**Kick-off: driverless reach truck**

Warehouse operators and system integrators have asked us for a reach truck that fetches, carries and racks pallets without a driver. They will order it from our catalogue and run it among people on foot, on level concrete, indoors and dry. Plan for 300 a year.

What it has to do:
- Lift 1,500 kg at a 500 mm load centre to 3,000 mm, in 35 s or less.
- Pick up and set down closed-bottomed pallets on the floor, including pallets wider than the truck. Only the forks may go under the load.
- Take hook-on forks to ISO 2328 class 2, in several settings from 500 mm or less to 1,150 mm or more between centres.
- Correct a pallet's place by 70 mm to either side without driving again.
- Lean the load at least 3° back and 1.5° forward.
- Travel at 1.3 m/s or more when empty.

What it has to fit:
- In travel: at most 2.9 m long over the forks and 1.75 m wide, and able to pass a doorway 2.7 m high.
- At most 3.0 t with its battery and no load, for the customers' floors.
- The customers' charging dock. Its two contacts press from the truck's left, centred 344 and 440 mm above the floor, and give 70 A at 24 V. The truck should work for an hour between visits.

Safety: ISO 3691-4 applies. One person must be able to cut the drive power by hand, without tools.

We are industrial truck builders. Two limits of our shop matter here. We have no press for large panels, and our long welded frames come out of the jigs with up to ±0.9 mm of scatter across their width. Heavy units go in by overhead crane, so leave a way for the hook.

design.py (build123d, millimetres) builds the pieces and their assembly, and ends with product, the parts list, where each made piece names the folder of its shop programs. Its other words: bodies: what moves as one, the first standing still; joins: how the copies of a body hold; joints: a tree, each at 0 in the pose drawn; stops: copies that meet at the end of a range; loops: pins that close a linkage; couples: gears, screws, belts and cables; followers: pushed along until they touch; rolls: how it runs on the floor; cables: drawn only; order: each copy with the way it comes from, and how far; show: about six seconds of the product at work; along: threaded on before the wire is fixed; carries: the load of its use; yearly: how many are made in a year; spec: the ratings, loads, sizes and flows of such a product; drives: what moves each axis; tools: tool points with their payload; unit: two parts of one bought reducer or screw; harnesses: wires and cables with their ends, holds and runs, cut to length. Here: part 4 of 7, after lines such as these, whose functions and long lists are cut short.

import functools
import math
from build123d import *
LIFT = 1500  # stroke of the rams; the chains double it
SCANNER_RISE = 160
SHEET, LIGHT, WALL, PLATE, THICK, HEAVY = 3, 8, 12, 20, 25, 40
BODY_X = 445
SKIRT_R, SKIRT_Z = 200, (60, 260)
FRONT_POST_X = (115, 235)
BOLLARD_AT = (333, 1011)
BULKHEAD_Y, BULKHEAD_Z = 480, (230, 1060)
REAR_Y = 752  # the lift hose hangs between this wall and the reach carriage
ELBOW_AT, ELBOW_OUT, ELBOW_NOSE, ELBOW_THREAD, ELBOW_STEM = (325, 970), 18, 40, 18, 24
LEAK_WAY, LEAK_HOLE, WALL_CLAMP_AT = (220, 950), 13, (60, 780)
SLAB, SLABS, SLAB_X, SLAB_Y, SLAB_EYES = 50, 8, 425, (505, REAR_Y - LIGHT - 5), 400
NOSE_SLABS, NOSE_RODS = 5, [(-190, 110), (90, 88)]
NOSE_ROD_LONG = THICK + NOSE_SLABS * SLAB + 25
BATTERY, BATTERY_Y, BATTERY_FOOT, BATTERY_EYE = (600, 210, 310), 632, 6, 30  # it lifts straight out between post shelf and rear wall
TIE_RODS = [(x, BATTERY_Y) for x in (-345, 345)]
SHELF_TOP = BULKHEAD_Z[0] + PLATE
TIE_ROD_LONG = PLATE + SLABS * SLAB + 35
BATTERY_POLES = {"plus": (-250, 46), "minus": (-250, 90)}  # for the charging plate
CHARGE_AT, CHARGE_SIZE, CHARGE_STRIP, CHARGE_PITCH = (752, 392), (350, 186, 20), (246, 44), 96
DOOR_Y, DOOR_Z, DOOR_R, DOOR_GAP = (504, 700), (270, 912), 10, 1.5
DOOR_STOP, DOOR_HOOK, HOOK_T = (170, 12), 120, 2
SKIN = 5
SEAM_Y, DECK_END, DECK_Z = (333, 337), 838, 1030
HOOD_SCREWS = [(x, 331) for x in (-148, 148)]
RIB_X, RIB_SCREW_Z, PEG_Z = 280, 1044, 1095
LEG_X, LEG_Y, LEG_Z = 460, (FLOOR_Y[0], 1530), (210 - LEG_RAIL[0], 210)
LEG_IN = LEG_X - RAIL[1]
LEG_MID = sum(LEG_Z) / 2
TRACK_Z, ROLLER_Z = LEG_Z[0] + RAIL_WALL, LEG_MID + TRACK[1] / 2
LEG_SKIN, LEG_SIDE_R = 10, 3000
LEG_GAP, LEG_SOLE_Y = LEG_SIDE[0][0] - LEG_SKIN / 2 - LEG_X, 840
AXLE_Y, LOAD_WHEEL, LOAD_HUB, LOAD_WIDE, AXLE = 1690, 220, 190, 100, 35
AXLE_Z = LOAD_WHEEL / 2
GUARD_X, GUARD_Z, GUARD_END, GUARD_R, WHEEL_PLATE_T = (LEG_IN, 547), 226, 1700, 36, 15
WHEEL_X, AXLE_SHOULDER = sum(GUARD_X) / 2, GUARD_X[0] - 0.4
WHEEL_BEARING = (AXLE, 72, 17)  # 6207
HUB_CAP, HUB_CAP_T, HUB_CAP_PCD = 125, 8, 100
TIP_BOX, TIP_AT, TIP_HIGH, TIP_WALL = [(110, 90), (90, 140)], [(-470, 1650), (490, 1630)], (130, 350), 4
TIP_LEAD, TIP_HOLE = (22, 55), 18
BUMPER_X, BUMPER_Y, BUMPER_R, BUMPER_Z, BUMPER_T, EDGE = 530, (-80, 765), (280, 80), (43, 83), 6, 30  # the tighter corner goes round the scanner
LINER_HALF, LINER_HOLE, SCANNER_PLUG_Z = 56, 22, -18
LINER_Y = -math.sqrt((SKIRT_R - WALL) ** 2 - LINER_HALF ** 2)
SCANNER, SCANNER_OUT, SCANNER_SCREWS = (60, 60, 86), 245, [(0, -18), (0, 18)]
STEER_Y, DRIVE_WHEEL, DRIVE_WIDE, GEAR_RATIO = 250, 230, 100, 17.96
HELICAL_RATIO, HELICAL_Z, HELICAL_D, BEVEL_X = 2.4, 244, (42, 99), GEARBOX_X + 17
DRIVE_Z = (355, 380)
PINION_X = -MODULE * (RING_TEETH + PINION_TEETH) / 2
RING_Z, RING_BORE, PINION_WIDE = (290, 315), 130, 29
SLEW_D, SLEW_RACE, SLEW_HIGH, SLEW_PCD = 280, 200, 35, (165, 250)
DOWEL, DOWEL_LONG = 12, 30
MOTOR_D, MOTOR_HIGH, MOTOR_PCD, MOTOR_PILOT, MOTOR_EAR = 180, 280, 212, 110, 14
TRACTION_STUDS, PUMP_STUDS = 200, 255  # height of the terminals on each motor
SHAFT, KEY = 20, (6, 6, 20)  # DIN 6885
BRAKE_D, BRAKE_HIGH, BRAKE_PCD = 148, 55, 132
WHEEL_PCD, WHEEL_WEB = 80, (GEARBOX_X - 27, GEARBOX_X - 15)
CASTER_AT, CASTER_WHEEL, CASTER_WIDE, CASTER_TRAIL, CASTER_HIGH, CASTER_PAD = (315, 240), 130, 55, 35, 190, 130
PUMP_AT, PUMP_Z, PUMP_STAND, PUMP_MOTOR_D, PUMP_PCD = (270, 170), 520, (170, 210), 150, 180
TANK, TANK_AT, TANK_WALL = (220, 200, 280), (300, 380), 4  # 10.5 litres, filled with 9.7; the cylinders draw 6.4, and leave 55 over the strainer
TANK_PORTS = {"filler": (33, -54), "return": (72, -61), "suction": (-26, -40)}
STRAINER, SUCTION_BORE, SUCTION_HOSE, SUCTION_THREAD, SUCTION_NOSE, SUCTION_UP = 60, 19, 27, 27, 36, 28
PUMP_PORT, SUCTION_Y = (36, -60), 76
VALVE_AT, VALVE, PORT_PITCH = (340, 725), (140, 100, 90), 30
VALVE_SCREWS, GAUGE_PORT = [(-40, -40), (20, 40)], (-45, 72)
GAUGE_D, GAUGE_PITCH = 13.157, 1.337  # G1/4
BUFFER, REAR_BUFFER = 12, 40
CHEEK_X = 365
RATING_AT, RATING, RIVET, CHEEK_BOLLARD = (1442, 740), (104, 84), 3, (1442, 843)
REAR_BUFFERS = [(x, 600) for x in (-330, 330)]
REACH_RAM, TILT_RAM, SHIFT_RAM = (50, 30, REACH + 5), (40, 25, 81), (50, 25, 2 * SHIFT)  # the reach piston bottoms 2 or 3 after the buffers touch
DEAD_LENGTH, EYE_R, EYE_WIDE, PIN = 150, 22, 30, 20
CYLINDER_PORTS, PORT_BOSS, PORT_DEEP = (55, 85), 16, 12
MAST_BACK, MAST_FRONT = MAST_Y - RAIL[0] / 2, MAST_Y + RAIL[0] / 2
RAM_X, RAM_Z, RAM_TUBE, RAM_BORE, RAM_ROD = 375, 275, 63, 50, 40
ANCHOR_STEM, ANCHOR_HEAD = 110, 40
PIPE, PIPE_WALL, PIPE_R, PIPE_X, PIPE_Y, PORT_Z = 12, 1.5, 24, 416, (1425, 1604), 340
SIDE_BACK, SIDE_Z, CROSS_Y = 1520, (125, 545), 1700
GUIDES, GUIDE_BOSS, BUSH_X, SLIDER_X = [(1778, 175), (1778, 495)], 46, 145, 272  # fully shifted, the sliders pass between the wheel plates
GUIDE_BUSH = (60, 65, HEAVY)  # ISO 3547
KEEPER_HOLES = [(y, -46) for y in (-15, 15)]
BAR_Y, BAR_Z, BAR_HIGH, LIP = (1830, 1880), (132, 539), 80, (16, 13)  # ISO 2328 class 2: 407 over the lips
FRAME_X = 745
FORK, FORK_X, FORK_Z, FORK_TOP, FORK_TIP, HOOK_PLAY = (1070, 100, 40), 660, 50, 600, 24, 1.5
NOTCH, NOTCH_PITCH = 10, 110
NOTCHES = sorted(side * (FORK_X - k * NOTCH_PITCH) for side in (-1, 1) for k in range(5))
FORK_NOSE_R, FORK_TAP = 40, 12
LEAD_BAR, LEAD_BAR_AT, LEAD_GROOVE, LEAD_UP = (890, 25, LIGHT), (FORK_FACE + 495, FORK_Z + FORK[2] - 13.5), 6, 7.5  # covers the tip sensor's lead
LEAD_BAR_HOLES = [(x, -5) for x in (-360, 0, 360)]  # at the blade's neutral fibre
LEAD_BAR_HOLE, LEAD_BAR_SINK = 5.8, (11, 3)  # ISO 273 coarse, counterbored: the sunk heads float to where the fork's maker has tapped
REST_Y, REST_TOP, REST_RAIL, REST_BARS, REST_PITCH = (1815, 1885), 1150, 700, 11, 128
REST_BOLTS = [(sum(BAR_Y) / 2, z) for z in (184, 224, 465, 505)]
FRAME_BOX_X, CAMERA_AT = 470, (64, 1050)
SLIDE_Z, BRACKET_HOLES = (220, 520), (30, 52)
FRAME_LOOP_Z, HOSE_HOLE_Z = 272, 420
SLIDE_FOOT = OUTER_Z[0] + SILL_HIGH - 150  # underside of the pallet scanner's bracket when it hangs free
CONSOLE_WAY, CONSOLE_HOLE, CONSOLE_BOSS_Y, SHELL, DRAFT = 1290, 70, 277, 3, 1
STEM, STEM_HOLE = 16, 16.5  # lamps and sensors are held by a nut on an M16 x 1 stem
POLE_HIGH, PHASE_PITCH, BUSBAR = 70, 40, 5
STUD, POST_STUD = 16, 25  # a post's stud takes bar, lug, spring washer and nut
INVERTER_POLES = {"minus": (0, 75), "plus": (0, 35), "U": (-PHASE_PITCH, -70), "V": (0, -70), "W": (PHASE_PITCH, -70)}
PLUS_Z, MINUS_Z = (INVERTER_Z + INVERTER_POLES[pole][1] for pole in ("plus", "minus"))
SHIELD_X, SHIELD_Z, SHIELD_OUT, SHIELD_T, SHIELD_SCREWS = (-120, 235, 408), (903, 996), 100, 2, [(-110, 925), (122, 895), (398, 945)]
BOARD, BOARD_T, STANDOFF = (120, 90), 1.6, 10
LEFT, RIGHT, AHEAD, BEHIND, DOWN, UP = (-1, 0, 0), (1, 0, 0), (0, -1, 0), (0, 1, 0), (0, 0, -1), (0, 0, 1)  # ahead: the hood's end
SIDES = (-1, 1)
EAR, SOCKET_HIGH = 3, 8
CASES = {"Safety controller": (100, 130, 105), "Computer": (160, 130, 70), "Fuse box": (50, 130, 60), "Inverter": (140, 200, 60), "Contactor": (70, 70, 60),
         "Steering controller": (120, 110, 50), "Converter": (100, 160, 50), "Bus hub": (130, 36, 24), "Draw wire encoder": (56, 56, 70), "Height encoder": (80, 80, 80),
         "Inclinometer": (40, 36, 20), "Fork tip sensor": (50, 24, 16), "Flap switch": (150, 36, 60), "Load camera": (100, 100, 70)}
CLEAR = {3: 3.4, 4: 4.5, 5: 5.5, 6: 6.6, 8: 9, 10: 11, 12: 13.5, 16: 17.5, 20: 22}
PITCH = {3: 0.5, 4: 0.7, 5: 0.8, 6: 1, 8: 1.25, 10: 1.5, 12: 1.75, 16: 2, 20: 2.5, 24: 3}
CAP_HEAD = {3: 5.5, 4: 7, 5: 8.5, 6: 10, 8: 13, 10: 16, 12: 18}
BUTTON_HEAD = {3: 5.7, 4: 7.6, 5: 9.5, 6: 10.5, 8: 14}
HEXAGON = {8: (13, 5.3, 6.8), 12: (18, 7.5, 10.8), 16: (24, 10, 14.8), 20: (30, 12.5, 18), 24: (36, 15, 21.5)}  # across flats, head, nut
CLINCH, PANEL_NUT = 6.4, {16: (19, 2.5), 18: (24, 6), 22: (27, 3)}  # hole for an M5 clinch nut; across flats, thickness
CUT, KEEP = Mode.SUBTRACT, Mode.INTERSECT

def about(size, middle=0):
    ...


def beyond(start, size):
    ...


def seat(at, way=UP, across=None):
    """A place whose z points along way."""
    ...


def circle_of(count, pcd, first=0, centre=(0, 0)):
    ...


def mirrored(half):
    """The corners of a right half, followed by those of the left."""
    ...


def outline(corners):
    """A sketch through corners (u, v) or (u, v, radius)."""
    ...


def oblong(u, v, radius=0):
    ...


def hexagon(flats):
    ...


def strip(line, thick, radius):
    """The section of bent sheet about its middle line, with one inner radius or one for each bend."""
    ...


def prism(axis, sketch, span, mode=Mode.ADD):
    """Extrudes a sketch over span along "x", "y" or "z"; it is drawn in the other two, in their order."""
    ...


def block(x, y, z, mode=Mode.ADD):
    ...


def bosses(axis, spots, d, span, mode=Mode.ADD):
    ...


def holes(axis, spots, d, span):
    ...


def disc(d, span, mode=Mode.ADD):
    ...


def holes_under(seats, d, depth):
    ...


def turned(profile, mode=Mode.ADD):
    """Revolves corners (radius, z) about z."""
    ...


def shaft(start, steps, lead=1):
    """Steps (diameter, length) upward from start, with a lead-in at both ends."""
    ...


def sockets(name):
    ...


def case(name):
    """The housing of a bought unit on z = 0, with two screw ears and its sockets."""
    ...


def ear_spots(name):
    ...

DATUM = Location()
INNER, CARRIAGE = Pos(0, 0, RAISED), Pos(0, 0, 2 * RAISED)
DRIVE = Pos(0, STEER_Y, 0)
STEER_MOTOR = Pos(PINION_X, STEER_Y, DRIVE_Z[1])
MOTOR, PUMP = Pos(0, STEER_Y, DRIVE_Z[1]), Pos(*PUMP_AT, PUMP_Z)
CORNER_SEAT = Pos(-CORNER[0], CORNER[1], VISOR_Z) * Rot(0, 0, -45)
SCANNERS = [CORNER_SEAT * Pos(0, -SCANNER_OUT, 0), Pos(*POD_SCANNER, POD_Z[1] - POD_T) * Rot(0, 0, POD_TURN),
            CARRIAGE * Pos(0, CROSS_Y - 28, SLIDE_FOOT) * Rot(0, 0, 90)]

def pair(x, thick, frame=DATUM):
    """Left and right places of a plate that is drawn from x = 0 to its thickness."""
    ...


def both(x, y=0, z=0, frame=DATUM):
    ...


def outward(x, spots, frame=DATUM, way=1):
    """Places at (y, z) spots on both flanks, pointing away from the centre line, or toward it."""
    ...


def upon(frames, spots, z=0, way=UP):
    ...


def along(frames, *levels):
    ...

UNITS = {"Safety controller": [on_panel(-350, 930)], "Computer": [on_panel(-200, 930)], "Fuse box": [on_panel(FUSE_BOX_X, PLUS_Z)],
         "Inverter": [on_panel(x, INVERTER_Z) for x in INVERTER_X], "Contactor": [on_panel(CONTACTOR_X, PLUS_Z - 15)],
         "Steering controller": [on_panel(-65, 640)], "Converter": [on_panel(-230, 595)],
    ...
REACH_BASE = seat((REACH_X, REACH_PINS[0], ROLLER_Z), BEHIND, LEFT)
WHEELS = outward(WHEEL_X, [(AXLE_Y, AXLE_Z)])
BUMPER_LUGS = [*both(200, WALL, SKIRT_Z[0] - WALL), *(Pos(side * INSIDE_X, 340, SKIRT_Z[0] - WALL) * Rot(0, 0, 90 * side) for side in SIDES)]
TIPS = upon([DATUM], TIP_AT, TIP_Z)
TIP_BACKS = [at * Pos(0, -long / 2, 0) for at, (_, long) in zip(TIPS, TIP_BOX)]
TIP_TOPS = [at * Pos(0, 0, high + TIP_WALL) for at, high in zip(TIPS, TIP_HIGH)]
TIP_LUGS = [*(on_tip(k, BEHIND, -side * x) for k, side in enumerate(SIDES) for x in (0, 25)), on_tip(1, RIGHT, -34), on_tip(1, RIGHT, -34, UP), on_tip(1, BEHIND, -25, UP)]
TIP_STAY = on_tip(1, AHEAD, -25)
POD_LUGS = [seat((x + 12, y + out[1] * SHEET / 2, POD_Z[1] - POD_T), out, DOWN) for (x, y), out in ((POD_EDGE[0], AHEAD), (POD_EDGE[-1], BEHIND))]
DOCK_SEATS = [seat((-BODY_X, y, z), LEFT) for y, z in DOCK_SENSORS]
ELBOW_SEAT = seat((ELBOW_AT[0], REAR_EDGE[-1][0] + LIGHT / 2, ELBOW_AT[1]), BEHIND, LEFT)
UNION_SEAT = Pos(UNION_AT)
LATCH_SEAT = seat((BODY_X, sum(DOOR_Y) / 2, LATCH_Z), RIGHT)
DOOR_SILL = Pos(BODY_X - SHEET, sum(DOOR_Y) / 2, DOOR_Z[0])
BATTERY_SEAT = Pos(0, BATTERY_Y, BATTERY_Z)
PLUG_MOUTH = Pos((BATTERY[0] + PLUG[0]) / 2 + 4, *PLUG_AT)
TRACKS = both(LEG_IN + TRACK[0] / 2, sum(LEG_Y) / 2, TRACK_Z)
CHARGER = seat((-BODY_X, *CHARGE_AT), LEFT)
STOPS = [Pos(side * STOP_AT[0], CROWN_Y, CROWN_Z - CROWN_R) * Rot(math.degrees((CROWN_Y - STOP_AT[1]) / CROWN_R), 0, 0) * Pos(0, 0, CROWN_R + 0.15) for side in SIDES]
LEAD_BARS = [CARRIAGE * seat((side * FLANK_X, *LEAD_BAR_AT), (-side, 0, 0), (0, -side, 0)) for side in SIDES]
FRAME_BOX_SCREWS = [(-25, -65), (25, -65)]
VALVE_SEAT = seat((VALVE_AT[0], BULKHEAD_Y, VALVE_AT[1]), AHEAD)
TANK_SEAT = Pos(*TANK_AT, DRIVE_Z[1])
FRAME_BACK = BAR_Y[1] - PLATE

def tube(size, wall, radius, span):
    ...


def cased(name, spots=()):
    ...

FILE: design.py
def slide_screws():
    return [(x, z) for x in (-21, 21) for z in (SLIDE_Z[0] + 20, SLIDE_Z[1] - 60)]


def make_scanner_guide():
    with BuildPart() as guide:
        block(about(56), (CROSS_Y - EAR, CROSS_Y), SLIDE_Z)
        block(about(30), (CROSS_Y - 24, CROSS_Y), SLIDE_Z)
        block(about(20.2), about(12.2, CROSS_Y - 12), SLIDE_Z, CUT)
        block(about(9), (CROSS_Y - 24, CROSS_Y - 12), beyond(SLIDE_Z[0] + 100, SCANNER_RISE + 10), CUT)
        holes("y", slide_screws(), CLEAR[5], (CROSS_Y - EAR, CROSS_Y))
    return guide.part


def make_scanner_slider():
    with BuildPart() as slider:
        block(about(20), about(12, CROSS_Y - 12), (SLIDE_FOOT + 14, SLIDE_Z[0] + 130))
        block(about(8), (CROSS_Y - 23, CROSS_Y - 12), beyond(SLIDE_Z[0] + 100, 10))  # end stop
        holes("y", [(0, SLIDE_FOOT + z) for z in BRACKET_HOLES], 5, about(12, CROSS_Y - 12))
    return slider.part


def make_scanner_bracket():
    y, z = CROSS_Y - 6 + SHEET / 2, SLIDE_FOOT + SHEET / 2
    with BuildPart() as bracket:
        prism("x", strip([(MAST_FRONT, z), (y, z), (y, z + 65)], SHEET, SHEET), about(64))
        holes("y", [(0, SLIDE_FOOT + z) for z in BRACKET_HOLES], CLEAR[5], about(SHEET, y))
        holes_under(upon([CARRIAGE.inverse() * SCANNERS[2]], SCANNER_SCREWS, SHEET), CLEAR[5], SHEET)
    return bracket.part


def make_guide_bar():
    """Its play lets it bend in the bushes without bearing on their edges."""
    half = SLIDER_X + HEAVY - 0.5
    with BuildPart() as bar:
        shaft(-half, [(GUIDE_BUSH[0] - 0.15, 2 * half)], 0.4)
    return bar.part


def make_guide_keeper():
    with BuildPart() as keeper:
        prism("z", oblong(about(60), (-62, 0), 6), (0, LIGHT))
        holes("z", KEEPER_HOLES, CLEAR[8], (0, LIGHT))
    return keeper.part


def bar_section():
    """ISO 2328 class 2 carriage bar, drawn lip up, with its face on x = 0."""
    deep = BAR_Y[1] - BAR_Y[0]
    return [(0, 0), (-LIP[0], 0), (-LIP[0], -LIP[1]), (-deep, -LIP[1]), (-deep, -BAR_HIGH), (0, -BAR_HIGH)]


def make_upper_fork_bar():
    with BuildPart() as bar:
        prism("z", outline(bar_section()), about(2 * FRAME_X))
        for z in NOTCHES:  # for the forks' latch pins
            block((-LIP[0], 0), (-LIP[1], 0), about(NOTCH, z), CUT)
        holes("x", [(30 + y, side * FRAME_BOX_X + x) for side in SIDES for x, y in FRAME_BOX_SCREWS], 5, beyond(BAR_Y[0] - BAR_Y[1], 14))
    return bar.part


def make_lower_fork_bar():
    with BuildPart() as bar:
        prism("z", outline(bar_section()), about(2 * FRAME_X))
    return bar.part


def make_frame_end():
    with BuildPart() as end:
        block((0, PLATE), (BAR_Y[0] - 5, BAR_Y[1]), (BAR_Z[0] + LIP[1], BAR_Z[1] - LIP[1]))
        holes("x", REST_BOLTS, 12, (0, PLATE))
    return end.part


def make_frame_plate():
    with BuildPart() as plate:
        block(about(2 * SLIDER_X + HEAVY), (FRAME_BACK, BAR_Y[1]), (BAR_Z[0] + BAR_HIGH, BAR_Z[1] - BAR_HIGH))
        prism("y", oblong(about(460), (FRAME_LOOP_Z + 20, HOSE_HOLE_Z), 25), (FRAME_BACK, BAR_Y[1]), CUT)  # to reach the cylinder and its hoses
    return plate.part


def make_frame_slider():
    r = BAR_Y[0] - GUIDES[0][0]
    back, low, high = GUIDES[0][0] - r, GUIDES[0][1] - r, GUIDES[1][1] + r
    with BuildPart() as slider:
        prism("x", outline([(back, low, 50), (BAR_Y[0], low), (BAR_Y[0], high), (back, high, 50)]), (0, HEAVY))
        holes("x", GUIDES, GUIDE_BUSH[0], (0, HEAVY))
        holes("x", [(y + u, z + way * v) for (y, z), way in zip(GUIDES, SIDES) for u, v in KEEPER_HOLES], 8, (0, HEAVY))
    return slider.part


def fork_outline():
    """The forging from the side, with its welded hooks; the shank's back lies on y = 0."""
    long, _, thick = FORK
    top, hook, lip, low = FORK_Z + thick, -36, -LIP[0] - HOOK_PLAY, BAR_Z[0] - HOOK_PLAY
    return outline([(0, FORK_Z, 55), (long / 2, FORK_Z), (thick + long, top - FORK_TIP), (thick + long, top), (thick, top, 20), (thick, FORK_TOP, 10), (hook, FORK_TOP, 10),
                    (hook, BAR_Z[1] - 11), (lip, BAR_Z[1] - 11), (lip, BAR_Z[1]), (0, BAR_Z[1]),
                    (0, low), (lip, low), (lip, BAR_Z[0] + 11), (hook, BAR_Z[0] + 11), (hook, BAR_Z[0] - 22, 6), (0, BAR_Z[0] - 22)])


def fork_holes():
    """The mouths of the M5 holes in both flanks."""
    homes = [(CARRIAGE * Pos(side * FORK_X, BAR_Y[1], 0)).inverse() for side in SIDES]
    fitted = [(LEAD_BARS, LEAD_BAR_HOLES), *((UNITS[name], ear_spots(name)) for name in ("Fork tip sensor", "Flap switch"))]
    return [mouth for places, spots in fitted for mouth in upon([home * at for home, at in zip(homes, places)], spots)]


def make_fork():
    with BuildPart() as fork:
        prism("x", fork_outline(), about(FORK[1]))
        prism("z", outline(mirrored([(FORK[1] / 2, -FORK[1]), (FORK[1] / 2, FORK[2] + FORK[0], FORK_NOSE_R)])), (0, FORK_TOP), KEEP)
        holes("z", [(0, -LIP[0] / 2)], 12, (BAR_Z[1], FORK_TOP))
        holes_under(fork_holes(), 5, FORK_TAP)
    return fork.part

def make_lead_cover():
    """Keeps pallets off the tip sensor's lead."""
    long, wide, thick = LEAD_BAR
    with BuildPart() as cover:
        block(about(long), about(wide), (0, thick))
        block(about(long), about(LEAD_GROOVE, LEAD_UP), (0, LEAD_GROOVE), CUT)
        with Locations(*((x, y, thick) for x, y in LEAD_BAR_HOLES)):
            CounterBoreHole(LEAD_BAR_HOLE / 2, LEAD_BAR_SINK[0] / 2, LEAD_BAR_SINK[1])
    return cover.part


def make_fork_latch():
    with BuildPart() as latch:
        shaft(BAR_Z[1] - FORK_TOP - 10, [(8, FORK_TOP - BAR_Z[1] - 14), (12, 24), (20, 10)])
    return latch.part


def make_fork_tip_sensor():
    """Its steel shoe is ramped both ways, and rides past a pallet's blocks."""
    long, wide, high = CASES["Fork tip sensor"]
    with BuildPart() as shoe:
        prism("y", outline([(-39, 0), (long, 0), (long, 2), (18, high, 10), (-20, high, 10), (-39, LEAD_BAR[2])]), about(wide))
        holes("z", ear_spots("Fork tip sensor"), CLEAR[5], (0, high))
        holes("z", ear_spots("Fork tip sensor"), 10, (EAR, high))
        holes("x", [(0, high - 4.5)], 6, (14, long))  # the beam's way
    return shoe.part


def make_flap_switch():
    return cased("Flap switch")


def make_pallet_flap():
    with BuildPart() as flap:
        prism("x", strip([(1.5, 70), (1.5, 45), (36, -105)], SHEET, SHEET), about(40))
        for z, wide, high in ((28, 16, 20), (-32, 11, 22), (-85, 8, 14)):
            prism("y", oblong(about(wide), about(high, z), wide / 2 - 1), (-5, 45), CUT)
    return flap.part


def make_frame_box():
    with BuildPart() as box:
        prism("z", oblong(about(76), (-75, 40), 4), (0, EAR))
        prism("z", oblong(about(116), (35, 105), 4), (0, 48))
        holes("z", FRAME_BOX_SCREWS, CLEAR[5], (0, EAR))
        sockets("Frame box")
    return box.part


def make_backrest_post():
    with BuildPart() as post:
        prism("x", oblong(REST_Y, (BAR_Z[0], REST_TOP), 8), (0, WALL))
        holes("x", REST_BOLTS, CLEAR[12], (0, WALL))
    return post.part


def make_backrest_top():
    with BuildPart() as top:
        tube((60, 30), TIP_WALL, 6, about(2 * (FRAME_X + PLATE)))
        holes("y", [(0, REST_PITCH / 2)], CLEAR[4], (-15, 0))  # vent
    return top.part


def make_backrest_rail():
    with BuildPart() as rail:
        block(about(50), about(WALL), about(2 * (FRAME_X + PLATE)))
    return rail.part


def make_backrest_bar():
    with BuildPart() as bar:
        block(about(LIGHT), about(30), (0, REST_TOP - 34 - REST_RAIL - WALL / 2))
    return bar.part


def make_camera_plate():
    with BuildPart() as plate:
        prism("z", oblong(about(REST_PITCH + 50), about(110), 8), (-LIGHT, 0))
        holes("z", ear_spots("Load camera"), 5, (-LIGHT, 0))
    return plate.part


def make_load_camera():
    with BuildPart() as camera:
        case("Load camera")
        block(about(30, -33), (-110, -45), (0, 45))
        bosses("z", [(-33, -88)], 24, (-12, 0))  # the lens looks between the bars
    return camera.part


# ---------------------------------------------------------------- fasteners

def make_tie_mount():
    with BuildPart() as mount:
        block(about(19), about(19), (0, 1))
        block(about(10), about(8), (1, 3.4))
        block(about(5), about(8), (1, 2.4), CUT)
    return mount.part


def make_screw(standard, d, length):
    with BuildPart() as screw:
        turned([(0, -length), (d / 2 - 0.6, -length), (d / 2, 0.6 - length), (d / 2, 0), (0, 0)])
        if standard == "ISO4017":
            prism("z", hexagon(HEXAGON[d][0]), (0, HEXAGON[d][1]))
            return screw.part
        top = {"ISO4762": d, "ISO7380": 0.55 * d}.get(standard, 0)
        if standard == "ISO4762":
            turned([(0, 0), (CAP_HEAD[d] / 2, 0), (CAP_HEAD[d] / 2, 0.9 * d), (CAP_HEAD[d] / 2 - 0.1 * d, d), (0, d)])
        if standard == "ISO7380":
            r = BUTTON_HEAD[d] / 2
            turned([(0, 0), (r, 0), (r, 0.15 * top), (0.8 * r, 0.7 * top, 0.6 * r), (0.45 * r, top), (0, top)])
        if standard == "ISO10642":
            turned([(0, -0.62 * d), (d / 2, -0.62 * d), (1.12 * d, 0), (0, 0)])
        prism("z", hexagon(d * (0.8 if standard == "ISO4762" else 0.55)), (top - 0.4 * d, top), CUT)
    return screw.part


def make_nut(standard, d):
    flats, _, high = HEXAGON[d]
    with BuildPart() as nut:
        prism("z", hexagon(flats), (0, high))
        if standard == "ISO7040":
            turned([(0, high), (0.47 * flats, high), (0.4 * flats, high + 0.3 * d), (0, high + 0.3 * d)])
        disc(d, (0, 2 * high), CUT)
    return nut.part


# ---------------------------------------------------------------- parts list

S355, MILD, ALLOY = "structural steel S355", "mild steel S235", "alloy steel 42CrMo4"
GREY, BLACK, RED, ZINC = "#33373e paint", "#1e2126 paint", "#ee1a22 plastic", "zinc steel"
STOP_BUTTON = "emergency stop button 22 mm, twist release, 2 NC, M12 socket"
CHARGE_PLATE = "two-pole charging contact plate 24 V 70 A with two pilot contacts, with leads"
PENDANT_SOCKET = "M12 bulkhead coupler, 8 pins, M16 x 1, with dust cap"
SLEWING_RING = "sealed four-point slewing ball bearing 130 x 280 x 40, outer ring with two dowel holes"
GEARBOX = f"helical and bevel wheel gearbox {GEAR_RATIO}:1, taper roller bearings, lip seals"
TRACTION_MOTOR = "AC traction motor 24 V 3 kW, 2240 rpm"
BRAKE = "spring-applied brake 32 N m, 24 V, bore 25, 148 x 55"
STEERING_MOTOR = "steering gear motor 24 V 0.6 kW, planetary 46:1, absolute encoder with a second, two-channel safe output"
CASTER = "sprung stabiliser castor 130 x 55, polyurethane, preload adjustable and set to 30 kg, 4 kg a mm, 700 kg on its stop"
PUMP_UNIT = "pump unit: AC motor 24 V 3 kW with gear pump 5 mL"
PENDANT = "hand pendant, 24 V, CAN, its stop button with 2 NC on cores of their own, with lead"
LIFT_RAM = f"hydraulic lift cylinder {RAM_BORE}/{RAM_ROD} x {LIFT}, cushioned, with hose-burst valve and leak oil elbow, 180 bar"
MAST_ROLLER = "combined mast roller bearing 88.4 x 45 x 30, sealed, its side roller set by an eccentric"
SCANNER_SLIDE = f"linear slide, {SCANNER_RISE} stroke, with end stops"
FLAP_SWITCH = "pallet contact switch with sprung flap, 24 V"


def cylinder_name(bore, rod, stroke):
    return f"hydraulic cylinder {bore}/{rod} x {stroke}, eye ends for {PIN} mm pins, 180 bar"


SHIFT_CYLINDER = cylinder_name(*SHIFT_RAM) + ", with absolute stroke sensor, CAN, M12 socket"


def made(material, finish):
    return {"material": material, "finish": finish}


def steel(finish=GREY):
    return made(S355, finish)


def sheet(finish=GREY):
    return made(MILD, finish)


def bought(name, finish, grams, *threads, **more):
    return {"bought": name, "finish": finish, "grams": grams, **({"threads": list(threads)} if threads else {}), **more}


def thread(d, start, end, male=False, pitch=None):
    return {"male": male, "d": d, "pitch": pitch or PITCH[d], "from": start, "to": end}


def tapped(d, spots, mouth, floor):
    return [thread(d, (x, y, mouth), (x, y, floor)) for x, y in spots]


def studs(spots, foot, long=STUD):
    return [thread(8, (x, y, foot), (x, y, foot + long), True) for x, y in spots]


def phase_studs(d, z):
    return [thread(8, (k * PHASE_PITCH, d / 2 + 15, z), (k * PHASE_PITCH, d / 2 + 29, z), True) for k in (-1, 0, 1)]


def thin_nut(d, pitch, metal, grams):
    flats, thick = PANEL_NUT[d]
    return bought(f"thin panel nut M{d}x{pitch}, hexagon {flats}, {thick} thick, {metal}", "nickel", grams, thread(d, (0, 0, 0), (0, 0, thick), pitch=pitch), material=metal)


def rubber_grommet(hole, panel, grams):
    return bought(f"rubber grommet for a {hole} mm hole, {hole} x {round(0.8 * hole)}, {panel} mm panel", "black rubber", grams, material="rubber", flexible=True)


def stemmed(name, finish, grams, length=10):
    return bought(name, finish, grams, thread(STEM, (0, 0, 0), (0, 0, -length), True, 1))


PIECES = {
    "Right wall": steel(),
    "Left wall": steel(),
    "Front post": steel(),
    "Post gusset": steel(),
    "Access cover": steel(),
    "Leg rail": steel(),
    "Leg track": made("wear steel 450 HB", "steel"),
    "Leg side": steel(),
    "Leg top": steel(),
    "Leg sole": steel(),
    "Floor plate": steel(),
    "Encoder stand": steel(),
    "Bulkhead": steel(),
    "Battery shelf": {**steel(), "threads": tapped(20, TIE_RODS, SHELF_TOP, BULKHEAD_Z[0])},
    "Rear wall": steel(),
    "Wall elbow": bought("hydraulic bulkhead elbow 12L, M18 x 1.5", ZINC, 130, thread(ELBOW_THREAD, (0, 0, 0), (0, 0, -ELBOW_STEM), True, 1.5)),
    "Elbow nut": thin_nut(ELBOW_THREAD, 1.5, "steel", 11),
    "Wall grommet": rubber_grommet(LEAK_HOLE, LIGHT, 1.3),
    "Drive plate": steel(),
    "Pump stand": steel(),
    "Caster post": steel(),
    "Caster pad": steel(),
    "Wheel guard": steel(),
    "Wheel plate": steel(),
    "Wheel web": steel(),
    "Bollard": steel(),
    "Counterweight slab": made("mild steel S235", BLACK),
    "Tie rod": {"bought": f"ROD M20x{TIE_ROD_LONG}"},
    "Nose slab": made(MILD, BLACK),
    "Nose rod": {"bought": f"ROD M16x{NOSE_ROD_LONG}"},
    "Buffer": bought("rubber buffer 28 x 12 with M8 stud", "black rubber", 20, thread(8, (0, 0, 0), (0, 0, -8), True), material="rubber NR"),
    "Rear buffer": bought(f"rubber buffer 50 x {REAR_BUFFER} with M10 stud", "black rubber", 130, thread(10, (0, 0, 0), (0, 0, -10), True), material="rubber NR"),
    "Load wheel hub": made("ductile iron", BLACK),
    "Load tyre": bought(f"Vulkollan tread {LOAD_WHEEL} x {LOAD_WIDE}, 93 Shore A, for bonding to a {LOAD_HUB} hub, 2100 kg at 4 km/h", "#a8906c plastic", 1200, material="polyurethane"),
    "Wheel bearing outer": bought("ball bearing 6207-2RS, 35 x 72 x 17", "steel", 180),
    "Wheel bearing inner": bought("ball bearing 6207-2RS, 35 x 72 x 17", "steel", 110),
    "Wheel spacer": made(S355, ZINC),
    "Wheel washer": made(S355, ZINC),
    "Wheel axle": made(ALLOY, "steel"),
    "Axle washer": bought("washer ISO 7089 M24", ZINC, 32),
    "Hub cap": made("aluminium 6061-T6", "aluminium"),
    "Tip foot": steel(),
    "Left tip box": steel(),
    "Right tip box": steel(),
    "Left tip lid": steel(),
    "Right tip lid": steel(),
    "Tip lug": steel(),
    "Tip stay": steel(),
    "Tip grommet": rubber_grommet(TIP_HOLE, TIP_WALL, 1.9),
    "Overhead sensor": stemmed("photoelectric sensor, flat head, 24 V, M16 x 1, with lead", "black plastic", 40),
    "Pod bracket": steel(),
    "Pod lug": steel(),
    "Pod skirt": sheet(),
    "Scanner": bought("safety laser scanner, 270 degrees, 24 V 4 W", "black plastic", 250, *tapped(5, SCANNER_SCREWS, 0, -10)),
    "Visor": steel(),
    "Recess liner": sheet(),
    "Liner grommet": rubber_grommet(LINER_HOLE, SHEET, 2),
    "Bumper lug": steel(),
    "Bumper rest": steel(),
    "Bumper shelf": steel(),
    "Bumper rail": steel(),
    "Safety edge": bought("pressure-sensitive safety edge 30 x 40, two channels, formed to a U, with lead", "#3a3d40 rubber", 1900, material="rubber EPDM"),
    "Hood": made("ABS", RED),
    "Deck": made("ABS", RED),
    "Hood pad": made("ABS", RED),
    "Hood sleeve": bought("flanged compression limiter for M8, 11 x 8", ZINC, 3.8),
    "Deck sleeve": bought("flanged compression limiter for M6, 9 x 20", ZINC, 5.7),
    "Deck rib": made("ABS", "black plastic"),
    "Hood block": made("ABS", "black plastic"),
    "Hood peg": bought("half-length grooved pin ISO 8745 8 x 40", "steel", 15.6),
    "Stop button": bought(STOP_BUTTON, "#f2c200 plastic", 45, thread(22, (0, 0, 0), (0, 0, -14), True, 1.5)),
    "Stop mushroom": bought(STOP_BUTTON, "#c8101e plastic", 9),
    "Stop nut": thin_nut(22, 1.5, "brass", 6.4),
    "Battery": bought("lithium iron phosphate battery 24 V 270 Ah in a steel case with lifting eyes: monitor on CAN, 400 A fuse and relay behind a DIN 320 A socket, "
                      "a charge input with an 80 A fuse, a relay and a pilot, and a 16 A outlet that a key input switches", "#2b2d30 paint", 85000, *studs(BATTERY_POLES.values(), BATTERY[2] + 15)),
    "Battery plug": bought("battery plug DIN 43589, 320 A, with handle and crimped 95 mm2 leads", "black plastic", 700, material="PA6-GF30 V0"),
    "Charge plate": bought(CHARGE_PLATE, "#26282b plastic", 1300),
    "Charge strip": bought(CHARGE_PLATE, "#dcdcdc paint", 190, material="copper, silver plated"),
    "Dock sensor": stemmed("infrared docking sensor, 24 V, M16 x 1, with lead", "#55585c plastic", 45, 16),
    "Battery door": sheet(),
    "Door stop": steel(),
    "Door hook": sheet(),
    "Door latch": bought("flush paddle slam latch 92 x 120", "stainless steel", 380),
    "Ring gear": made(ALLOY, "blackened steel"),
    "Steering pinion": made(ALLOY, "blackened steel"),
    "Key": bought("parallel key DIN 6885 B 6 x 6 x 20", "steel", 6),
    "Slewing inner ring": bought(SLEWING_RING, "steel", 4600),
    "Slewing outer ring": bought(SLEWING_RING, "steel", 7900, *tapped(10, circle_of(8, SLEW_PCD[1], 22.5), SLEW_HIGH, 0)),
    "Slewing dowel": bought(f"parallel pin ISO 2338 {DOWEL} h8 x {DOWEL_LONG}", "steel", 26),
    "Gearbox case": bought(GEARBOX, "#2b2d30 paint", 21000, *tapped(10, circle_of(8, SLEW_PCD[0]), RING_Z[0], RING_Z[0] - 26), material="cast iron"),
    "Gearbox output": bought(GEARBOX, "steel", 3000, *tapped(12, circle_of(5, WHEEL_PCD), WHEEL_WEB[1], 44)),
    "Gearbox shaft": bought(GEARBOX, "steel", 880),
    "Gearbox input": bought(GEARBOX, "steel", 350),
    "Drive wheel": bought(f"drive wheel {DRIVE_WHEEL} x {DRIVE_WIDE}, polyurethane on iron, five bolts, 1800 kg", "#b5764a plastic", 9500, material="polyurethane on cast iron"),
    "Traction motor": bought(TRACTION_MOTOR, "#8d9094 paint", 21000, *tapped(8, circle_of(3, BRAKE_PCD, 30), MOTOR_HIGH, MOTOR_HIGH - 18), *phase_studs(MOTOR_D, TRACTION_STUDS)),
    "Traction rotor": bought(TRACTION_MOTOR, "steel", 10000),
    "Brake": bought(BRAKE, ZINC, 4600, *tapped(4, circle_of(2, 70), BRAKE_HIGH, BRAKE_HIGH - 10)),
    "Brake disc": bought(BRAKE, "blackened steel", 400),
    "Motor encoder": bought("hollow-shaft safety encoder, two channels, 1024 lines, bore 12, with two leads", "black plastic", 200),
    "Steering motor": bought(STEERING_MOTOR, "#8d9094 paint", 9500),
    "Steering shaft": bought(STEERING_MOTOR, "steel", 600),
    "Caster plate": bought(CASTER, ZINC, 1800),
    "Caster fork": bought(CASTER, ZINC, 2900),
    "Caster wheel": bought(CASTER, "#b5764a plastic", 2300, material="polyurethane on cast iron"),
    "Pump motor": bought(PUMP_UNIT, "#8d9094 paint", 22000, *phase_studs(PUMP_MOTOR_D, PUMP_STUDS)),
    "Gear pump": bought(PUMP_UNIT, "aluminium", 2400, thread(SUCTION_THREAD, (0, *PUMP_PORT), (0, PUMP_PORT[0] - 16, PUMP_PORT[1]), pitch=2)),
    "Suction elbow": bought(f"swivel elbow M27 x 2 for hose of {SUCTION_BORE} bore", ZINC, 240, thread(SUCTION_THREAD, (0, 0, 0), (0, 0, -12), True, 2)),
    "Oil tank": made("HDPE", "white plastic"),
    "Filler breather": bought("snap-in filler breather, 10 micron, with seal, for a 25 hole", "black plastic", 45, material="nylon"),
    "Tank filter": bought("snap-in return fitting G3/8 with seal, dip tube and filter, for a 25 hole", "black plastic", 60, material="nylon"),
    "Suction strainer": bought(f"snap-in suction elbow of {SUCTION_BORE} bore with seal, dip tube and flat 125 micron strainer, for a {STRAINER} hole", "black plastic", 150, material="nylon"),
    "Tank strap": made(MILD, ZINC),
    "Tank band": made(MILD, ZINC),
    "Valve block": bought("four-section proportional valve block, 24 V coils, load-holding valves, relief 145 bar, lift relief 125 bar, P, T and lift G3/8, services and gauge G1/4", "aluminium", 6500,
                          thread(GAUGE_D, (GAUGE_PORT[0], VALVE[1] / 2, GAUGE_PORT[1]), (GAUGE_PORT[0], VALVE[1] / 2 - 14, GAUGE_PORT[1]), pitch=GAUGE_PITCH)),
    "Pressure sensor": bought("two-channel pressure sensor 250 bar, 24 V, G1/4, M12 socket", "stainless steel", 70, thread(GAUGE_D, (0, 0, 0), (0, 0, -12), True, GAUGE_PITCH)),
    "Reach barrel": bought(cylinder_name(*REACH_RAM), BLACK, 6200),
    "Reach rod": bought(cylinder_name(*REACH_RAM), "chrome", 4200),
    "Tilt barrel": bought(cylinder_name(*TILT_RAM), BLACK, 1900,
                          *(thread(GAUGE_D, *((0, TILT_RAM[0] / 2 + PORT_BOSS - deep, z) for deep in (0, PORT_DEEP)), pitch=GAUGE_PITCH) for z in CYLINDER_PORTS)),
    "Tilt rod": bought(cylinder_name(*TILT_RAM), "chrome", 1100),
    "Tilt banjo": bought("double banjo fitting G1/4: hollow bolt, two eyes with 6L cones, bonded seals, 250 bar", ZINC, 130, thread(GAUGE_D, (0, 0, 0), (0, 0, 2 - PORT_DEEP), True, GAUGE_PITCH)),
    "Tilt elbow": bought("tall banjo elbow G1/4: hollow bolt, eye with 6L cone, bonded seals, 250 bar", ZINC, 110, thread(GAUGE_D, (0, 0, 0), (0, 0, 2 - PORT_DEEP), True, GAUGE_PITCH)),
    "Shift barrel": bought(SHIFT_CYLINDER, BLACK, 3100),
    "Shift rod": bought(SHIFT_CYLINDER, "chrome", 1550),
    "Clevis lug": steel(BLACK),
    "Cylinder pin": made(ALLOY, "steel"),
    "Pin circlip": {**bought("shaft circlip DIN 471 20 x 1.2", "blackened steel", 1.3, material="spring steel"), "flexible": True},
    "Panel": made("aluminium 5052-H32", "aluminium"),
    "Safety controller": bought("safety controller with speed and angle monitor, two channels, CANopen Safety, 24 V 6 W, M12 ports fused at 2 A", "#f2c200 plastic", 900),
    "Computer": bought("fanless industrial computer, 24 V 45 W, M12 power inlet, M12 ports fused at 2 A", "aluminium", 1900),
    "Fuse box": bought("auxiliary fuse box 24 V, three separate circuits: 30 A steering, 4 A valves, 15 A converter", "black plastic", 300, *studs([(0, 0), (0, MINUS_Z - PLUS_Z)], POLE_HIGH)),
    "Inverter": bought("AC motor controller 24 V 350 A, CAN, two-channel safe torque off", "#34373b plastic", 2300, *studs(INVERTER_POLES.values(), POLE_HIGH)),
    "Contactor": bought("main contactor 24 V 400 A with mirror contact and precharge resistor", "black plastic", 750, *studs([(-20, 15), (20, 15)], POLE_HIGH)),
    "Fuse post": bought(f"insulated stand-off {POLE_HIGH} high, stud M8 x {POST_STUD}, M6 foot", "#8a2b1e plastic", 80, *studs([(0, 0)], POLE_HIGH, POST_STUD), thread(6, (0, 0, 0), (0, 0, -7), True)),
    "Main fuse": bought("bolt-in fuse 325 A", "brass", 70),
    "Plus bar": made("copper", "tin"),
    "Minus bar": made("copper", "tin"),
    "Battery lug": bought("tubular cable lug 95 mm2 for M8", "tin", 38, material="copper"),
    "Spring washer": bought("conical spring washer DIN 6796 8", ZINC, 3.1, material="spring steel"),
    "Bar shield": made("PC V0", "clear plastic"),
    "Shield pillar": bought(f"insulating hexagon standoff M5 x {SHIELD_OUT}, male and female", "black plastic", 14, thread(5, (0, 0, 0), (0, 0, -7), True),
                            thread(5, (0, 0, SHIELD_OUT), (0, 0, SHIELD_OUT - 12)), material="PA6-GF30 V0"),
    "Steering controller": bought("steering controller 24 V 45 A, CAN", "#34373b plastic", 900),
    "Converter": bought("isolated DC converter 24 V to 24 V 300 W, cooled through its base, full power to 70 C, M12 power sockets", "aluminium", 1000),
    "Output board": made("FR4", "green plastic"),
    "Standoff": bought("hexagon standoff M3 x 10, male and female", "brass", 2, thread(3, (0, 0, 0), (0, 0, -7)), thread(3, (0, 0, -STANDOFF), (0, 0, -STANDOFF - 3), True)),
    "Post shelf": steel(),
    "Post foot": steel(BLACK),
    "Post": sheet(BLACK),
    "Post nut": {"bought": "CLINCH M5"},
    "Post cover": sheet(BLACK),
    "Console": made("ABS", "#26282c plastic"),
    "Console insert": {"bought": "INSERT M5x8"},
    "Console pillar": bought("hexagon standoff M5 x 55, male and female", ZINC, 22, thread(5, (0, 0, 0), (0, 0, -7), True), thread(5, (0, 0, 55), (0, 0, 43))),
    "Console back": sheet(BLACK),
    "Post grommet": rubber_grommet(CONSOLE_HOLE, 2 * SHEET, 19),
    "Touch screen": bought("open-frame 12.1 inch touch panel computer with wireless card and inputs, 24 V 20 W", "#9db4e0 plastic", 1500),
    "Button row": bought("row of five lit 22 mm push buttons on a carrier, 24 V, with lead", "stainless steel", 180),
    "Pendant socket": stemmed(PENDANT_SOCKET, "stainless steel", 30, 12),
    "Socket cap": bought(PENDANT_SOCKET, "#f2d21c plastic", 4, material="TPE"),
    "Key switch": stemmed("key switch 24 V, M16 x 1, JST XH socket", "stainless steel", 50, 12),
    "Aerial": stemmed("elbow WLAN aerial, M16 x 1, with coax lead", "black plastic", 35, 12),
    "Panel nut": thin_nut(STEM, 1, "brass", 2.6),
    "Pendant holder": steel(BLACK),
    "Pendant": bought(PENDANT, "#f0a81c plastic", 420),
    "Pendant boot": bought(PENDANT, "black plastic", 10),
    "Pendant keys": bought(PENDANT, "#d9d9d6 plastic", 30),
    "Pendant stop": bought(PENDANT, "#c8101e plastic", 10),
    "Head floor": sheet(BLACK),
    "Head front": sheet(BLACK),
    "Head back": sheet(BLACK),
    "Head wing": sheet(BLACK),
    "Wing end": sheet(BLACK),
    "Lid bar": steel(BLACK),
    "Head lid": sheet(BLACK),
    "Navigation camera": stemmed("upward navigation camera with LED ring light, 24 V 8 W, M16 x 1, with lead", "white plastic", 380),
    "Line projector": stemmed("blue LED line projector, 24 V 6 W, M16 x 1, JST XH socket", "#3c46e6 plastic", 160),
    "Turn lamp": stemmed("green LED signal lamp 50, 24 V 2 W, M16 x 1, JST XH socket", "#19d68c plastic", 40),
    "Status lamp": stemmed("white LED signal lamp 34, 24 V 1 W, M16 x 1, JST XH socket", "white plastic", 25),
    "Sounder": stemmed("voice sounder 70, 24 V 3 W, M16 x 1, JST XH socket", "#44474c plastic", 90),
    "Cheek": steel(),
    "Trunnion cap": steel(),
    "Grease nipple": bought("grease nipple M6, DIN 71412 A, straight", ZINC, 3.1, thread(6, (0, 0, 0), (0, 0, -5.5), True)),
    "Bush": bought("wrapped composite bush 60 x 65 x 40", "tin-plated steel", 147, material="mild steel strip with sintered bronze and PTFE lining"),
    "Trunnion bush": made("phosphor bronze", "bronze"),
    "Window plate": steel(),
    "Foot brace": steel(),
    "Thrust pad": steel(),
    "Loop clamp": made("acetal (POM)", "black plastic"),
    "Mast clamp": made("acetal (POM)", "black plastic"),
    "Wall clamp": made("acetal (POM)", "black plastic"),
    "Long clamp cap": made(MILD, ZINC),
    "Short clamp cap": made(MILD, ZINC),
    "Rating plate": made("aluminium 5052-H32", "aluminium"),
    "Plate rivet": bought("round-head grooved pin ISO 8746 3 x 6", ZINC, 0.55),
    "Roller hub": bought(MAST_ROLLER, "steel", 460),
    "Roller ring": bought(MAST_ROLLER, "steel", 720),
    "Roller pin": made(ALLOY, "blackened steel"),
    "Roller stub": steel(BLACK),
    "Outer rail": steel(BLACK),
    "Lower tie": steel(BLACK),
    "Middle tie": steel(BLACK),
    "Upper tie": steel(BLACK),
    "Tie gusset": steel(BLACK),
    "Left tie gusset": steel(BLACK),
    "Mast sill": steel(BLACK),
    "Trunnion block": steel(BLACK),
    "Trunnion": steel(),
    "Lift barrel": bought(LIFT_RAM, BLACK, 17500, thread(12, (0, 0, 0), (0, 0, 17))),
    "Lift rod": bought(LIFT_RAM, "chrome", 17300, thread(12, (0, 0, 0), (0, 0, -30))),
    "Ram seat": steel(BLACK),
    "Ram strap": made(S355, ZINC),
    "Pipe tee": bought("hydraulic tee block with flow regulator, 12L cone fittings, and a leak oil gallery with three push-in ports", ZINC, 900),
    "Left oil pipe": made(MILD, ZINC),
    "Right oil pipe": made(MILD, ZINC),
    "Feed pipe": made(MILD, ZINC),
    "Pipe union": bought("hydraulic bulkhead union 12L, M18 x 1.5, cutting ring", ZINC, 110, thread(ELBOW_THREAD, (0, 0, 0), (0, 0, -ELBOW_STEM), True, 1.5)),
    "Union bracket": steel(BLACK),
    "Pipe clamp": bought(f"pipe clamp half DIN 3015-1, size 1A, for {PIPE} mm pipe", "black plastic", 7, material="PP"),
    "Bus hub": bought("CAN and supply distributor 24 V 2 A, two M12 8-pin ports wired through and two 5-pin drops, IP67", "black plastic", 160),
    "Inclinometer": bought("CAN inclinometer, 24 V, 0.05 degrees", "black plastic", 70),
    "Draw wire encoder": bought("absolute draw-wire encoder, 1 m, two channels, CANopen Safety, 24 V", "black plastic", 350),
    "Height encoder": bought("absolute draw-wire encoder, 3 m, two channels, CANopen Safety, 24 V", "black plastic", 750),  # full lift draws 2.5 m
    "Wire eye": bought("eye screw M6 x 12", ZINC, 10, thread(6, (0, 0, 0), (0, 0, -12), True)),
    "Inner rail": steel(BLACK),
    "Inner tie": steel(BLACK),
    "Crown plate": steel(BLACK),
    "Crown band": steel(BLACK),
    "Crown beam": steel(BLACK),
    "Sheave hanger": steel(BLACK),
    "Chain sheave": made(ALLOY, "blackened steel"),
    "Hose pulley": made("acetal (POM)", "#3a3d42 plastic"),
    "Sheave bearing outer": bought("ball bearing 6305-2RS, 25 x 62 x 17", "steel", 150),
    "Sheave bearing inner": bought("ball bearing 6305-2RS, 25 x 62 x 17", "steel", 80),
    "Sheave washer": made(S355, ZINC),
    "Short sheave pin": made(ALLOY, "steel"),
    "Long sheave pin": made(ALLOY, "steel"),
    "Sheave circlip": {**bought("shaft circlip DIN 471 25 x 1.2", "blackened steel", 1.9, material="spring steel"), "flexible": True},
    "Chain anchor": bought("leaf chain anchor bolt M16 for BL634, with pin", "blackened steel", 330, thread(16, (0, 0, 0), (0, 0, -ANCHOR_STEM), True)),
    "Carriage side": steel(BLACK),
    "Bush lug": steel(BLACK),
    "Shift pad": steel(BLACK),
    "Carriage plate": steel(BLACK),
    "Anchor block": steel(BLACK),
    "Hose bracket": steel(BLACK),
    "Scanner guide": bought(SCANNER_SLIDE, BLACK, 900),
    "Scanner slider": bought(SCANNER_SLIDE, BLACK, 750, *(thread(5, (0, CROSS_Y - 18, SLIDE_FOOT + z), (0, CROSS_Y - 6, SLIDE_FOOT + z)) for z in BRACKET_HOLES)),
    "Scanner bracket": sheet(BLACK),
    "Guide bar": made(ALLOY, "chrome"),
    "Guide keeper": steel(BLACK),
    "Upper fork bar": steel(BLACK),
    "Lower fork bar": steel(BLACK),
    "Frame end": steel(BLACK),
    "Frame plate": steel(BLACK),
    "Frame slider": steel(BLACK),
    "Fork": bought("forged fork arm ISO 2328 class 2A, 1070 x 100 x 40, 1250 kg at 500, proof tested to ISO 2330, tapped for sensors by its maker", BLACK, 49000,
                   *tapped(12, [(0, -LIP[0] / 2)], FORK_TOP, BAR_Z[1]), *(thread(5, tuple(at.position), tuple((at * Pos(0, 0, -FORK_TAP)).position)) for at in fork_holes()), material=ALLOY),
    "Lead cover": steel(BLACK),
    "Fork latch": bought("spring-loaded index plunger M12, pin 8", ZINC, 70, thread(12, (0, 0, 0), (0, 0, -24), True)),
    "Fork tip sensor": bought("fork tip photoelectric sensor in a steel shoe, 24 V, with lead", BLACK, 180),
    "Flap switch": bought(FLAP_SWITCH, BLACK, 600),
    "Pallet flap": bought(FLAP_SWITCH, "stainless steel", 150),
    "Frame box": bought("fork sensor junction box 24 V 2 A, two M12 CAN ports wired through and two M12 sensor ports between them, IP67", "#5a6478 paint", 650),
    "Backrest post": steel(BLACK),
    "Backrest top": steel(BLACK),
    "Backrest rail": steel(BLACK),
    "Backrest bar": steel(BLACK),
    "Camera plate": steel(BLACK),
    "Load camera": bought("3D load camera with CAN output, 24 V 8 W, IP67", "#30365a plastic", 700),
    "Tie mount": bought("self-adhesive cable tie mount 19 x 19", "black plastic", 0.8),
}
SCREWS = {
    "Cover screw": ("ISO7380", 8, 25),
    "Track screw": ("ISO7380", 6, 16),
    "Hood screw": ("ISO7380", 8, 25),
    "Deck screw": ("ISO4762", 6, 40),
    "Bumper screw": ("ISO7380", 8, 16),
    "Hub cap screw": ("ISO7380", 5, 20),
    "Tip screw": ("ISO7380", 6, 16),
    "Tip lug screw": ("ISO7380", 6, 12),
    "Pod screw": ("ISO4762", 8, 20),
    "Skirt screw": ("ISO7380", 6, 12),
    "Visor screw": ("ISO7380", 5, 16),
    "Scanner screw": ("ISO7380", 5, 12),
    "Charge screw": ("ISO7380", 8, 25),
    "Latch screw": ("ISO7380", 4, 6),
    "Caster screw": ("ISO4762", 10, 25),
    "Wheel bolt": ("ISO4017", 12, 25),
    "Ring screw": ("ISO4762", 10, 70),
    "Slewing screw": ("ISO4762", 10, 45),
    "Motor screw": ("ISO4762", 10, 35),
    "Brake screw": ("ISO4762", 8, 70),
    "Encoder screw": ("ISO4762", 4, 10),
    "Steering screw": ("ISO4762", 8, 25),
    "Pump screw": ("ISO4017", 8, 25),
    "Tank screw": ("ISO4762", 6, 16),
    "Valve screw": ("ISO4762", 8, 110),
    "Panel screw": ("ISO4762", 8, 20),
    "Unit screw": ("ISO4762", 5, 10),
    "Shield screw": ("ISO7380", 5, 10),
    "Board screw": ("ISO4762", 3, 6),
    "Post screw": ("ISO7380", 8, 25),
    "Post cover screw": ("ISO7380", 5, 8),
    "Console screw": ("ISO7380", 5, 12),
    "Lid screw": ("ISO7380", 5, 10),
    "Roller pin screw": ("ISO4762", 8, 25),
    "Cap bolt": ("ISO4017", 16, 80),
    "Ram bolt": ("ISO4017", 12, 40),
    "Strap screw": ("ISO4762", 8, 16),
    "Rod screw": ("ISO10642", 12, 45),
    "Tee screw": ("ISO4762", 6, 45),
    "Clamp screw": ("ISO10642", 5, 25),
    "Wall clamp screw": ("ISO10642", 5, 30),
    "Pipe clamp screw": ("ISO4762", 6, 40),
    "Reach sensor screw": ("ISO4762", 5, 10),
    "Mast sensor screw": ("ISO4762", 5, 10),
    "Carriage screw": ("ISO4762", 5, 10),
    "Bracket screw": ("ISO7380", 5, 12),
    "Keeper screw": ("ISO7380", 8, 25),
    "Lead cover screw": ("ISO7380", 5, 12),
    "Frame sensor screw": ("ISO4762", 5, 10),
    "Backrest bolt": ("ISO4017", 12, 30),
}
NUTS = {"Axle nut": ("ISO7040", 24), "Tie rod nut": ("ISO7040", 20), "Nose rod nut": ("ISO7040", 16), "Anchor nut": ("ISO4032", 16), "Bar nut": ("ISO4032", 8), "Lug nut": ("ISO4032", 8)}

PLACES = {
    "Right wall": [DATUM],
    "Left wall": [DATUM],
    "Front post": [Pos(0, 2 * WALL + PLATE, 0) * Rot(0, 0, 180), DATUM],
    "Post gusset": [Pos(FRONT_POST_X[1] - PLATE, WALL + PLATE, DRIVE_Z[0])],
    "Access cover": [DATUM],
    "Leg rail": [seat((side * LEG_X, y, LEG_MID), (0, -side, 0), UP) for side, y in zip(SIDES, LEG_Y)],
    "Leg track": TRACKS,
    "Leg side": [Pos(0, 0, LEG_MID) * Rot(0, turn, 0) for turn in (180, 0)],
    "Leg top": [Pos(0, 0, LEG_Z[1] + LEG_SKIN / 2) * Rot(0, turn, 0) for turn in (180, 0)],
    "Leg sole": [seat((side * (LEG_X + LEG_GAP / 2), LEG_SOLE_Y, LEG_Z[0] + LEG_SKIN / 2), BEHIND) for side in SIDES],
    "Floor plate": [DATUM],
    "Encoder stand": [UNITS["Draw wire encoder"][0]],
    "Bulkhead": [DATUM],
    "Battery shelf": [DATUM],
    "Rear wall": [DATUM],
    "Wall elbow": [ELBOW_SEAT],
    "Elbow nut": upon([ELBOW_SEAT * Rot(0, 0, 30), UNION_SEAT], [(0, 0)], -LIGHT, DOWN),
    "Wall grommet": [seat((LEAK_WAY[0], ELBOW_SEAT.position.Y, LEAK_WAY[1]), BEHIND)],
    "Drive plate": [DATUM],
    "Pump stand": [Pos(*PUMP_AT, DRIVE_Z[1])],
    "Caster post": both(*CASTER_AT, CASTER_HIGH + PLATE),
    "Caster pad": both(*CASTER_AT, CASTER_HIGH),
    "Wheel guard": both(WHEEL_X),
    "Wheel plate": [*pair(GUARD_X[0], WHEEL_PLATE_T), *pair(GUARD_X[1] - WHEEL_PLATE_T, WHEEL_PLATE_T)],
    "Wheel web": both(WHEEL_X),
    "Bollard": [*outward(BODY_X, [BOLLARD_AT]), *outward(CHEEK_X + HEAVY, [CHEEK_BOLLARD])],
    "Counterweight slab": [Pos(0, 0, SHELF_TOP + k * SLAB) for k in range(SLABS)],
    "Tie rod": upon([DATUM], TIE_RODS, BULKHEAD_Z[0] + TIE_ROD_LONG),
    "Nose slab": [Pos(0, 0, DRIVE_Z[1] + k * SLAB) for k in range(NOSE_SLABS)],
    "Nose rod": upon([DATUM], NOSE_RODS, DRIVE_Z[0] + NOSE_ROD_LONG),
    "Buffer": upon([DATUM], [(side * (LEG_IN + 15), LEG_Y[1]) for side in SIDES], ROLLER_Z, AHEAD),
    "Rear buffer": [seat((x, REAR_Y, z), BEHIND) for x, z in REAR_BUFFERS],
    "Load wheel hub": WHEELS,
    "Load tyre": WHEELS,
    "Wheel bearing outer": along(WHEELS, -LOAD_WIDE / 2, LOAD_WIDE / 2 - WHEEL_BEARING[2]),
    "Wheel bearing inner": along(WHEELS, -LOAD_WIDE / 2, LOAD_WIDE / 2 - WHEEL_BEARING[2]),
    "Wheel spacer": WHEELS,
    "Wheel washer": along(WHEELS, -LOAD_WIDE / 2 - SHEET, LOAD_WIDE / 2),
    "Wheel axle": outward(GUARD_X[1], [(AXLE_Y, AXLE_Z)], way=-1),
    "Axle washer": outward(AXLE_SHOULDER, [(AXLE_Y, AXLE_Z)], way=-1),
    "Hub cap": outward(GUARD_X[1] + HUB_CAP_T, [(AXLE_Y, AXLE_Z)], way=-1),
    "Tip foot": TIP_BACKS,
    "Left tip box": TIPS[:1],
    "Right tip box": TIPS[1:],
    "Left tip lid": along(TIPS[:1], TIP_HIGH[0]),
    "Right tip lid": along(TIPS[1:], TIP_HIGH[1]),
    "Tip lug": along(TIP_LUGS, -TIP_WALL),
    "Tip stay": along([TIP_STAY], -TIP_WALL),
    "Tip grommet": [at * seat((-side * TIP_LEAD[0], 0, TIP_LEAD[1]), AHEAD) for at, side in zip(TIP_BACKS, SIDES)],
    "Overhead sensor": TIP_TOPS,
    "Pod bracket": [DATUM],
    "Pod lug": along(POD_LUGS, -SHEET),
    "Pod skirt": [DATUM],
    "Scanner": SCANNERS,
    "Visor": [CORNER_SEAT],
    "Recess liner": [CORNER_SEAT],
    "Liner grommet": [CORNER_SEAT * seat((0, LINER_Y, SCANNER_PLUG_Z), AHEAD)],
    "Bumper lug": BUMPER_LUGS,
    "Bumper rest": both(BODY_X + 10, BUMPER_Y[1] - 65, SKIRT_Z[0] - WALL),
    "Bumper shelf": [DATUM],
    "Bumper rail": [DATUM],
    "Safety edge": [DATUM],
    "Hood": [DATUM],
    "Deck": [DATUM],
    "Hood pad": [seat((x, WALL, z), AHEAD) for x, z in HOOD_SCREWS],
    "Hood sleeve": [seat((x, WALL, z), AHEAD) for x, z in HOOD_SCREWS],

    "Deck sleeve": [seat((side * (RIB_X + PLATE / 2), BULKHEAD_Y, RIB_SCREW_Z), AHEAD) for side in SIDES],
    "Deck rib": pair(RIB_X, PLATE),
    "Hood block": pair(RIB_X, PLATE),
    "Hood peg": [seat((side * (RIB_X + PLATE / 2), SEAM_Y[0] - 20, PEG_Z), BEHIND) for side in SIDES],
    "Stop button": STOPS,
    "Stop mushroom": along(STOPS, 10.5),
    "Stop nut": upon(STOPS, [(0, 0)], -SKIN - 0.2, DOWN),
    "Battery": [BATTERY_SEAT],
    "Battery plug": [BATTERY_SEAT * PLUG_MOUTH],
    "Charge plate": [CHARGER],
    "Charge strip": upon([CHARGER], [(0, y) for y in about(CHARGE_PITCH)], CHARGE_SIZE[2] - 2),
    "Dock sensor": DOCK_SEATS,
    "Battery door": [DATUM],
    "Door stop": along([DOOR_SILL], 0, DOOR_Z[1] - DOOR_Z[0] - DOOR_STOP[1]),
    "Door hook": [DOOR_SILL],
    "Door latch": [LATCH_SEAT],
    "Ring gear": [DRIVE * Pos(0, 0, RING_Z[0])],
    "Steering pinion": [Pos(PINION_X, STEER_Y, RING_Z[0] - 2)],
    "Key": [Pos(x + SHAFT / 2 - 3.5, STEER_Y, z) for x, z in ((PINION_X, RING_Z[0] + 3), (0, RING_Z[0] - 26))],
    "Slewing inner ring": [DRIVE * Pos(0, 0, RING_Z[1])],
    "Slewing outer ring": [DRIVE * Pos(0, 0, DRIVE_Z[0] - SLEW_HIGH)],
    "Slewing dowel": upon([DRIVE], circle_of(2, SLEW_PCD[1], 90), DRIVE_Z[0]),
    "Gearbox case": [DRIVE],
    "Gearbox output": [DRIVE * seat((0, 0, DRIVE_WHEEL / 2), RIGHT)],
    "Gearbox shaft": [DRIVE * Pos(BEVEL_X, 0, HELICAL_Z + 0.1)],
    "Gearbox input": [DRIVE * Pos(0, 0, HELICAL_Z + 1)],
    "Drive wheel": [DRIVE * seat((0, 0, DRIVE_WHEEL / 2), RIGHT)],
    "Traction motor": [MOTOR],
    "Traction rotor": [MOTOR],
    "Brake": along([MOTOR], MOTOR_HIGH),
    "Brake disc": along([MOTOR], MOTOR_HIGH),
    "Motor encoder": along([MOTOR], MOTOR_HIGH + BRAKE_HIGH),
    "Steering motor": [STEER_MOTOR],
    "Steering shaft": [STEER_MOTOR],
    "Caster plate": both(*CASTER_AT),
    "Caster fork": both(*CASTER_AT),
    "Caster wheel": outward(CASTER_AT[0], [(CASTER_AT[1] + CASTER_TRAIL, CASTER_WHEEL / 2)]),
    "Pump motor": [PUMP],
    "Gear pump": [PUMP],
    "Suction elbow": [PUMP * seat((0, *PUMP_PORT), BEHIND)],
    "Oil tank": [TANK_SEAT],
    "Filler breather": upon([TANK_SEAT], [TANK_PORTS["filler"]], TANK[2]),
    "Tank filter": upon([TANK_SEAT], [TANK_PORTS["return"]], TANK[2]),
    "Suction strainer": upon([TANK_SEAT], [TANK_PORTS["suction"]], TANK[2]),
    "Tank strap": [DATUM],
    "Tank band": [TANK_SEAT * Pos(0, 0, TANK[2] / 2)],
    "Valve block": [VALVE_SEAT],
    "Pressure sensor": [VALVE_SEAT * seat((GAUGE_PORT[0], VALVE[1] / 2, GAUGE_PORT[1]), BEHIND)],
    "Reach barrel": [REACH_BASE],
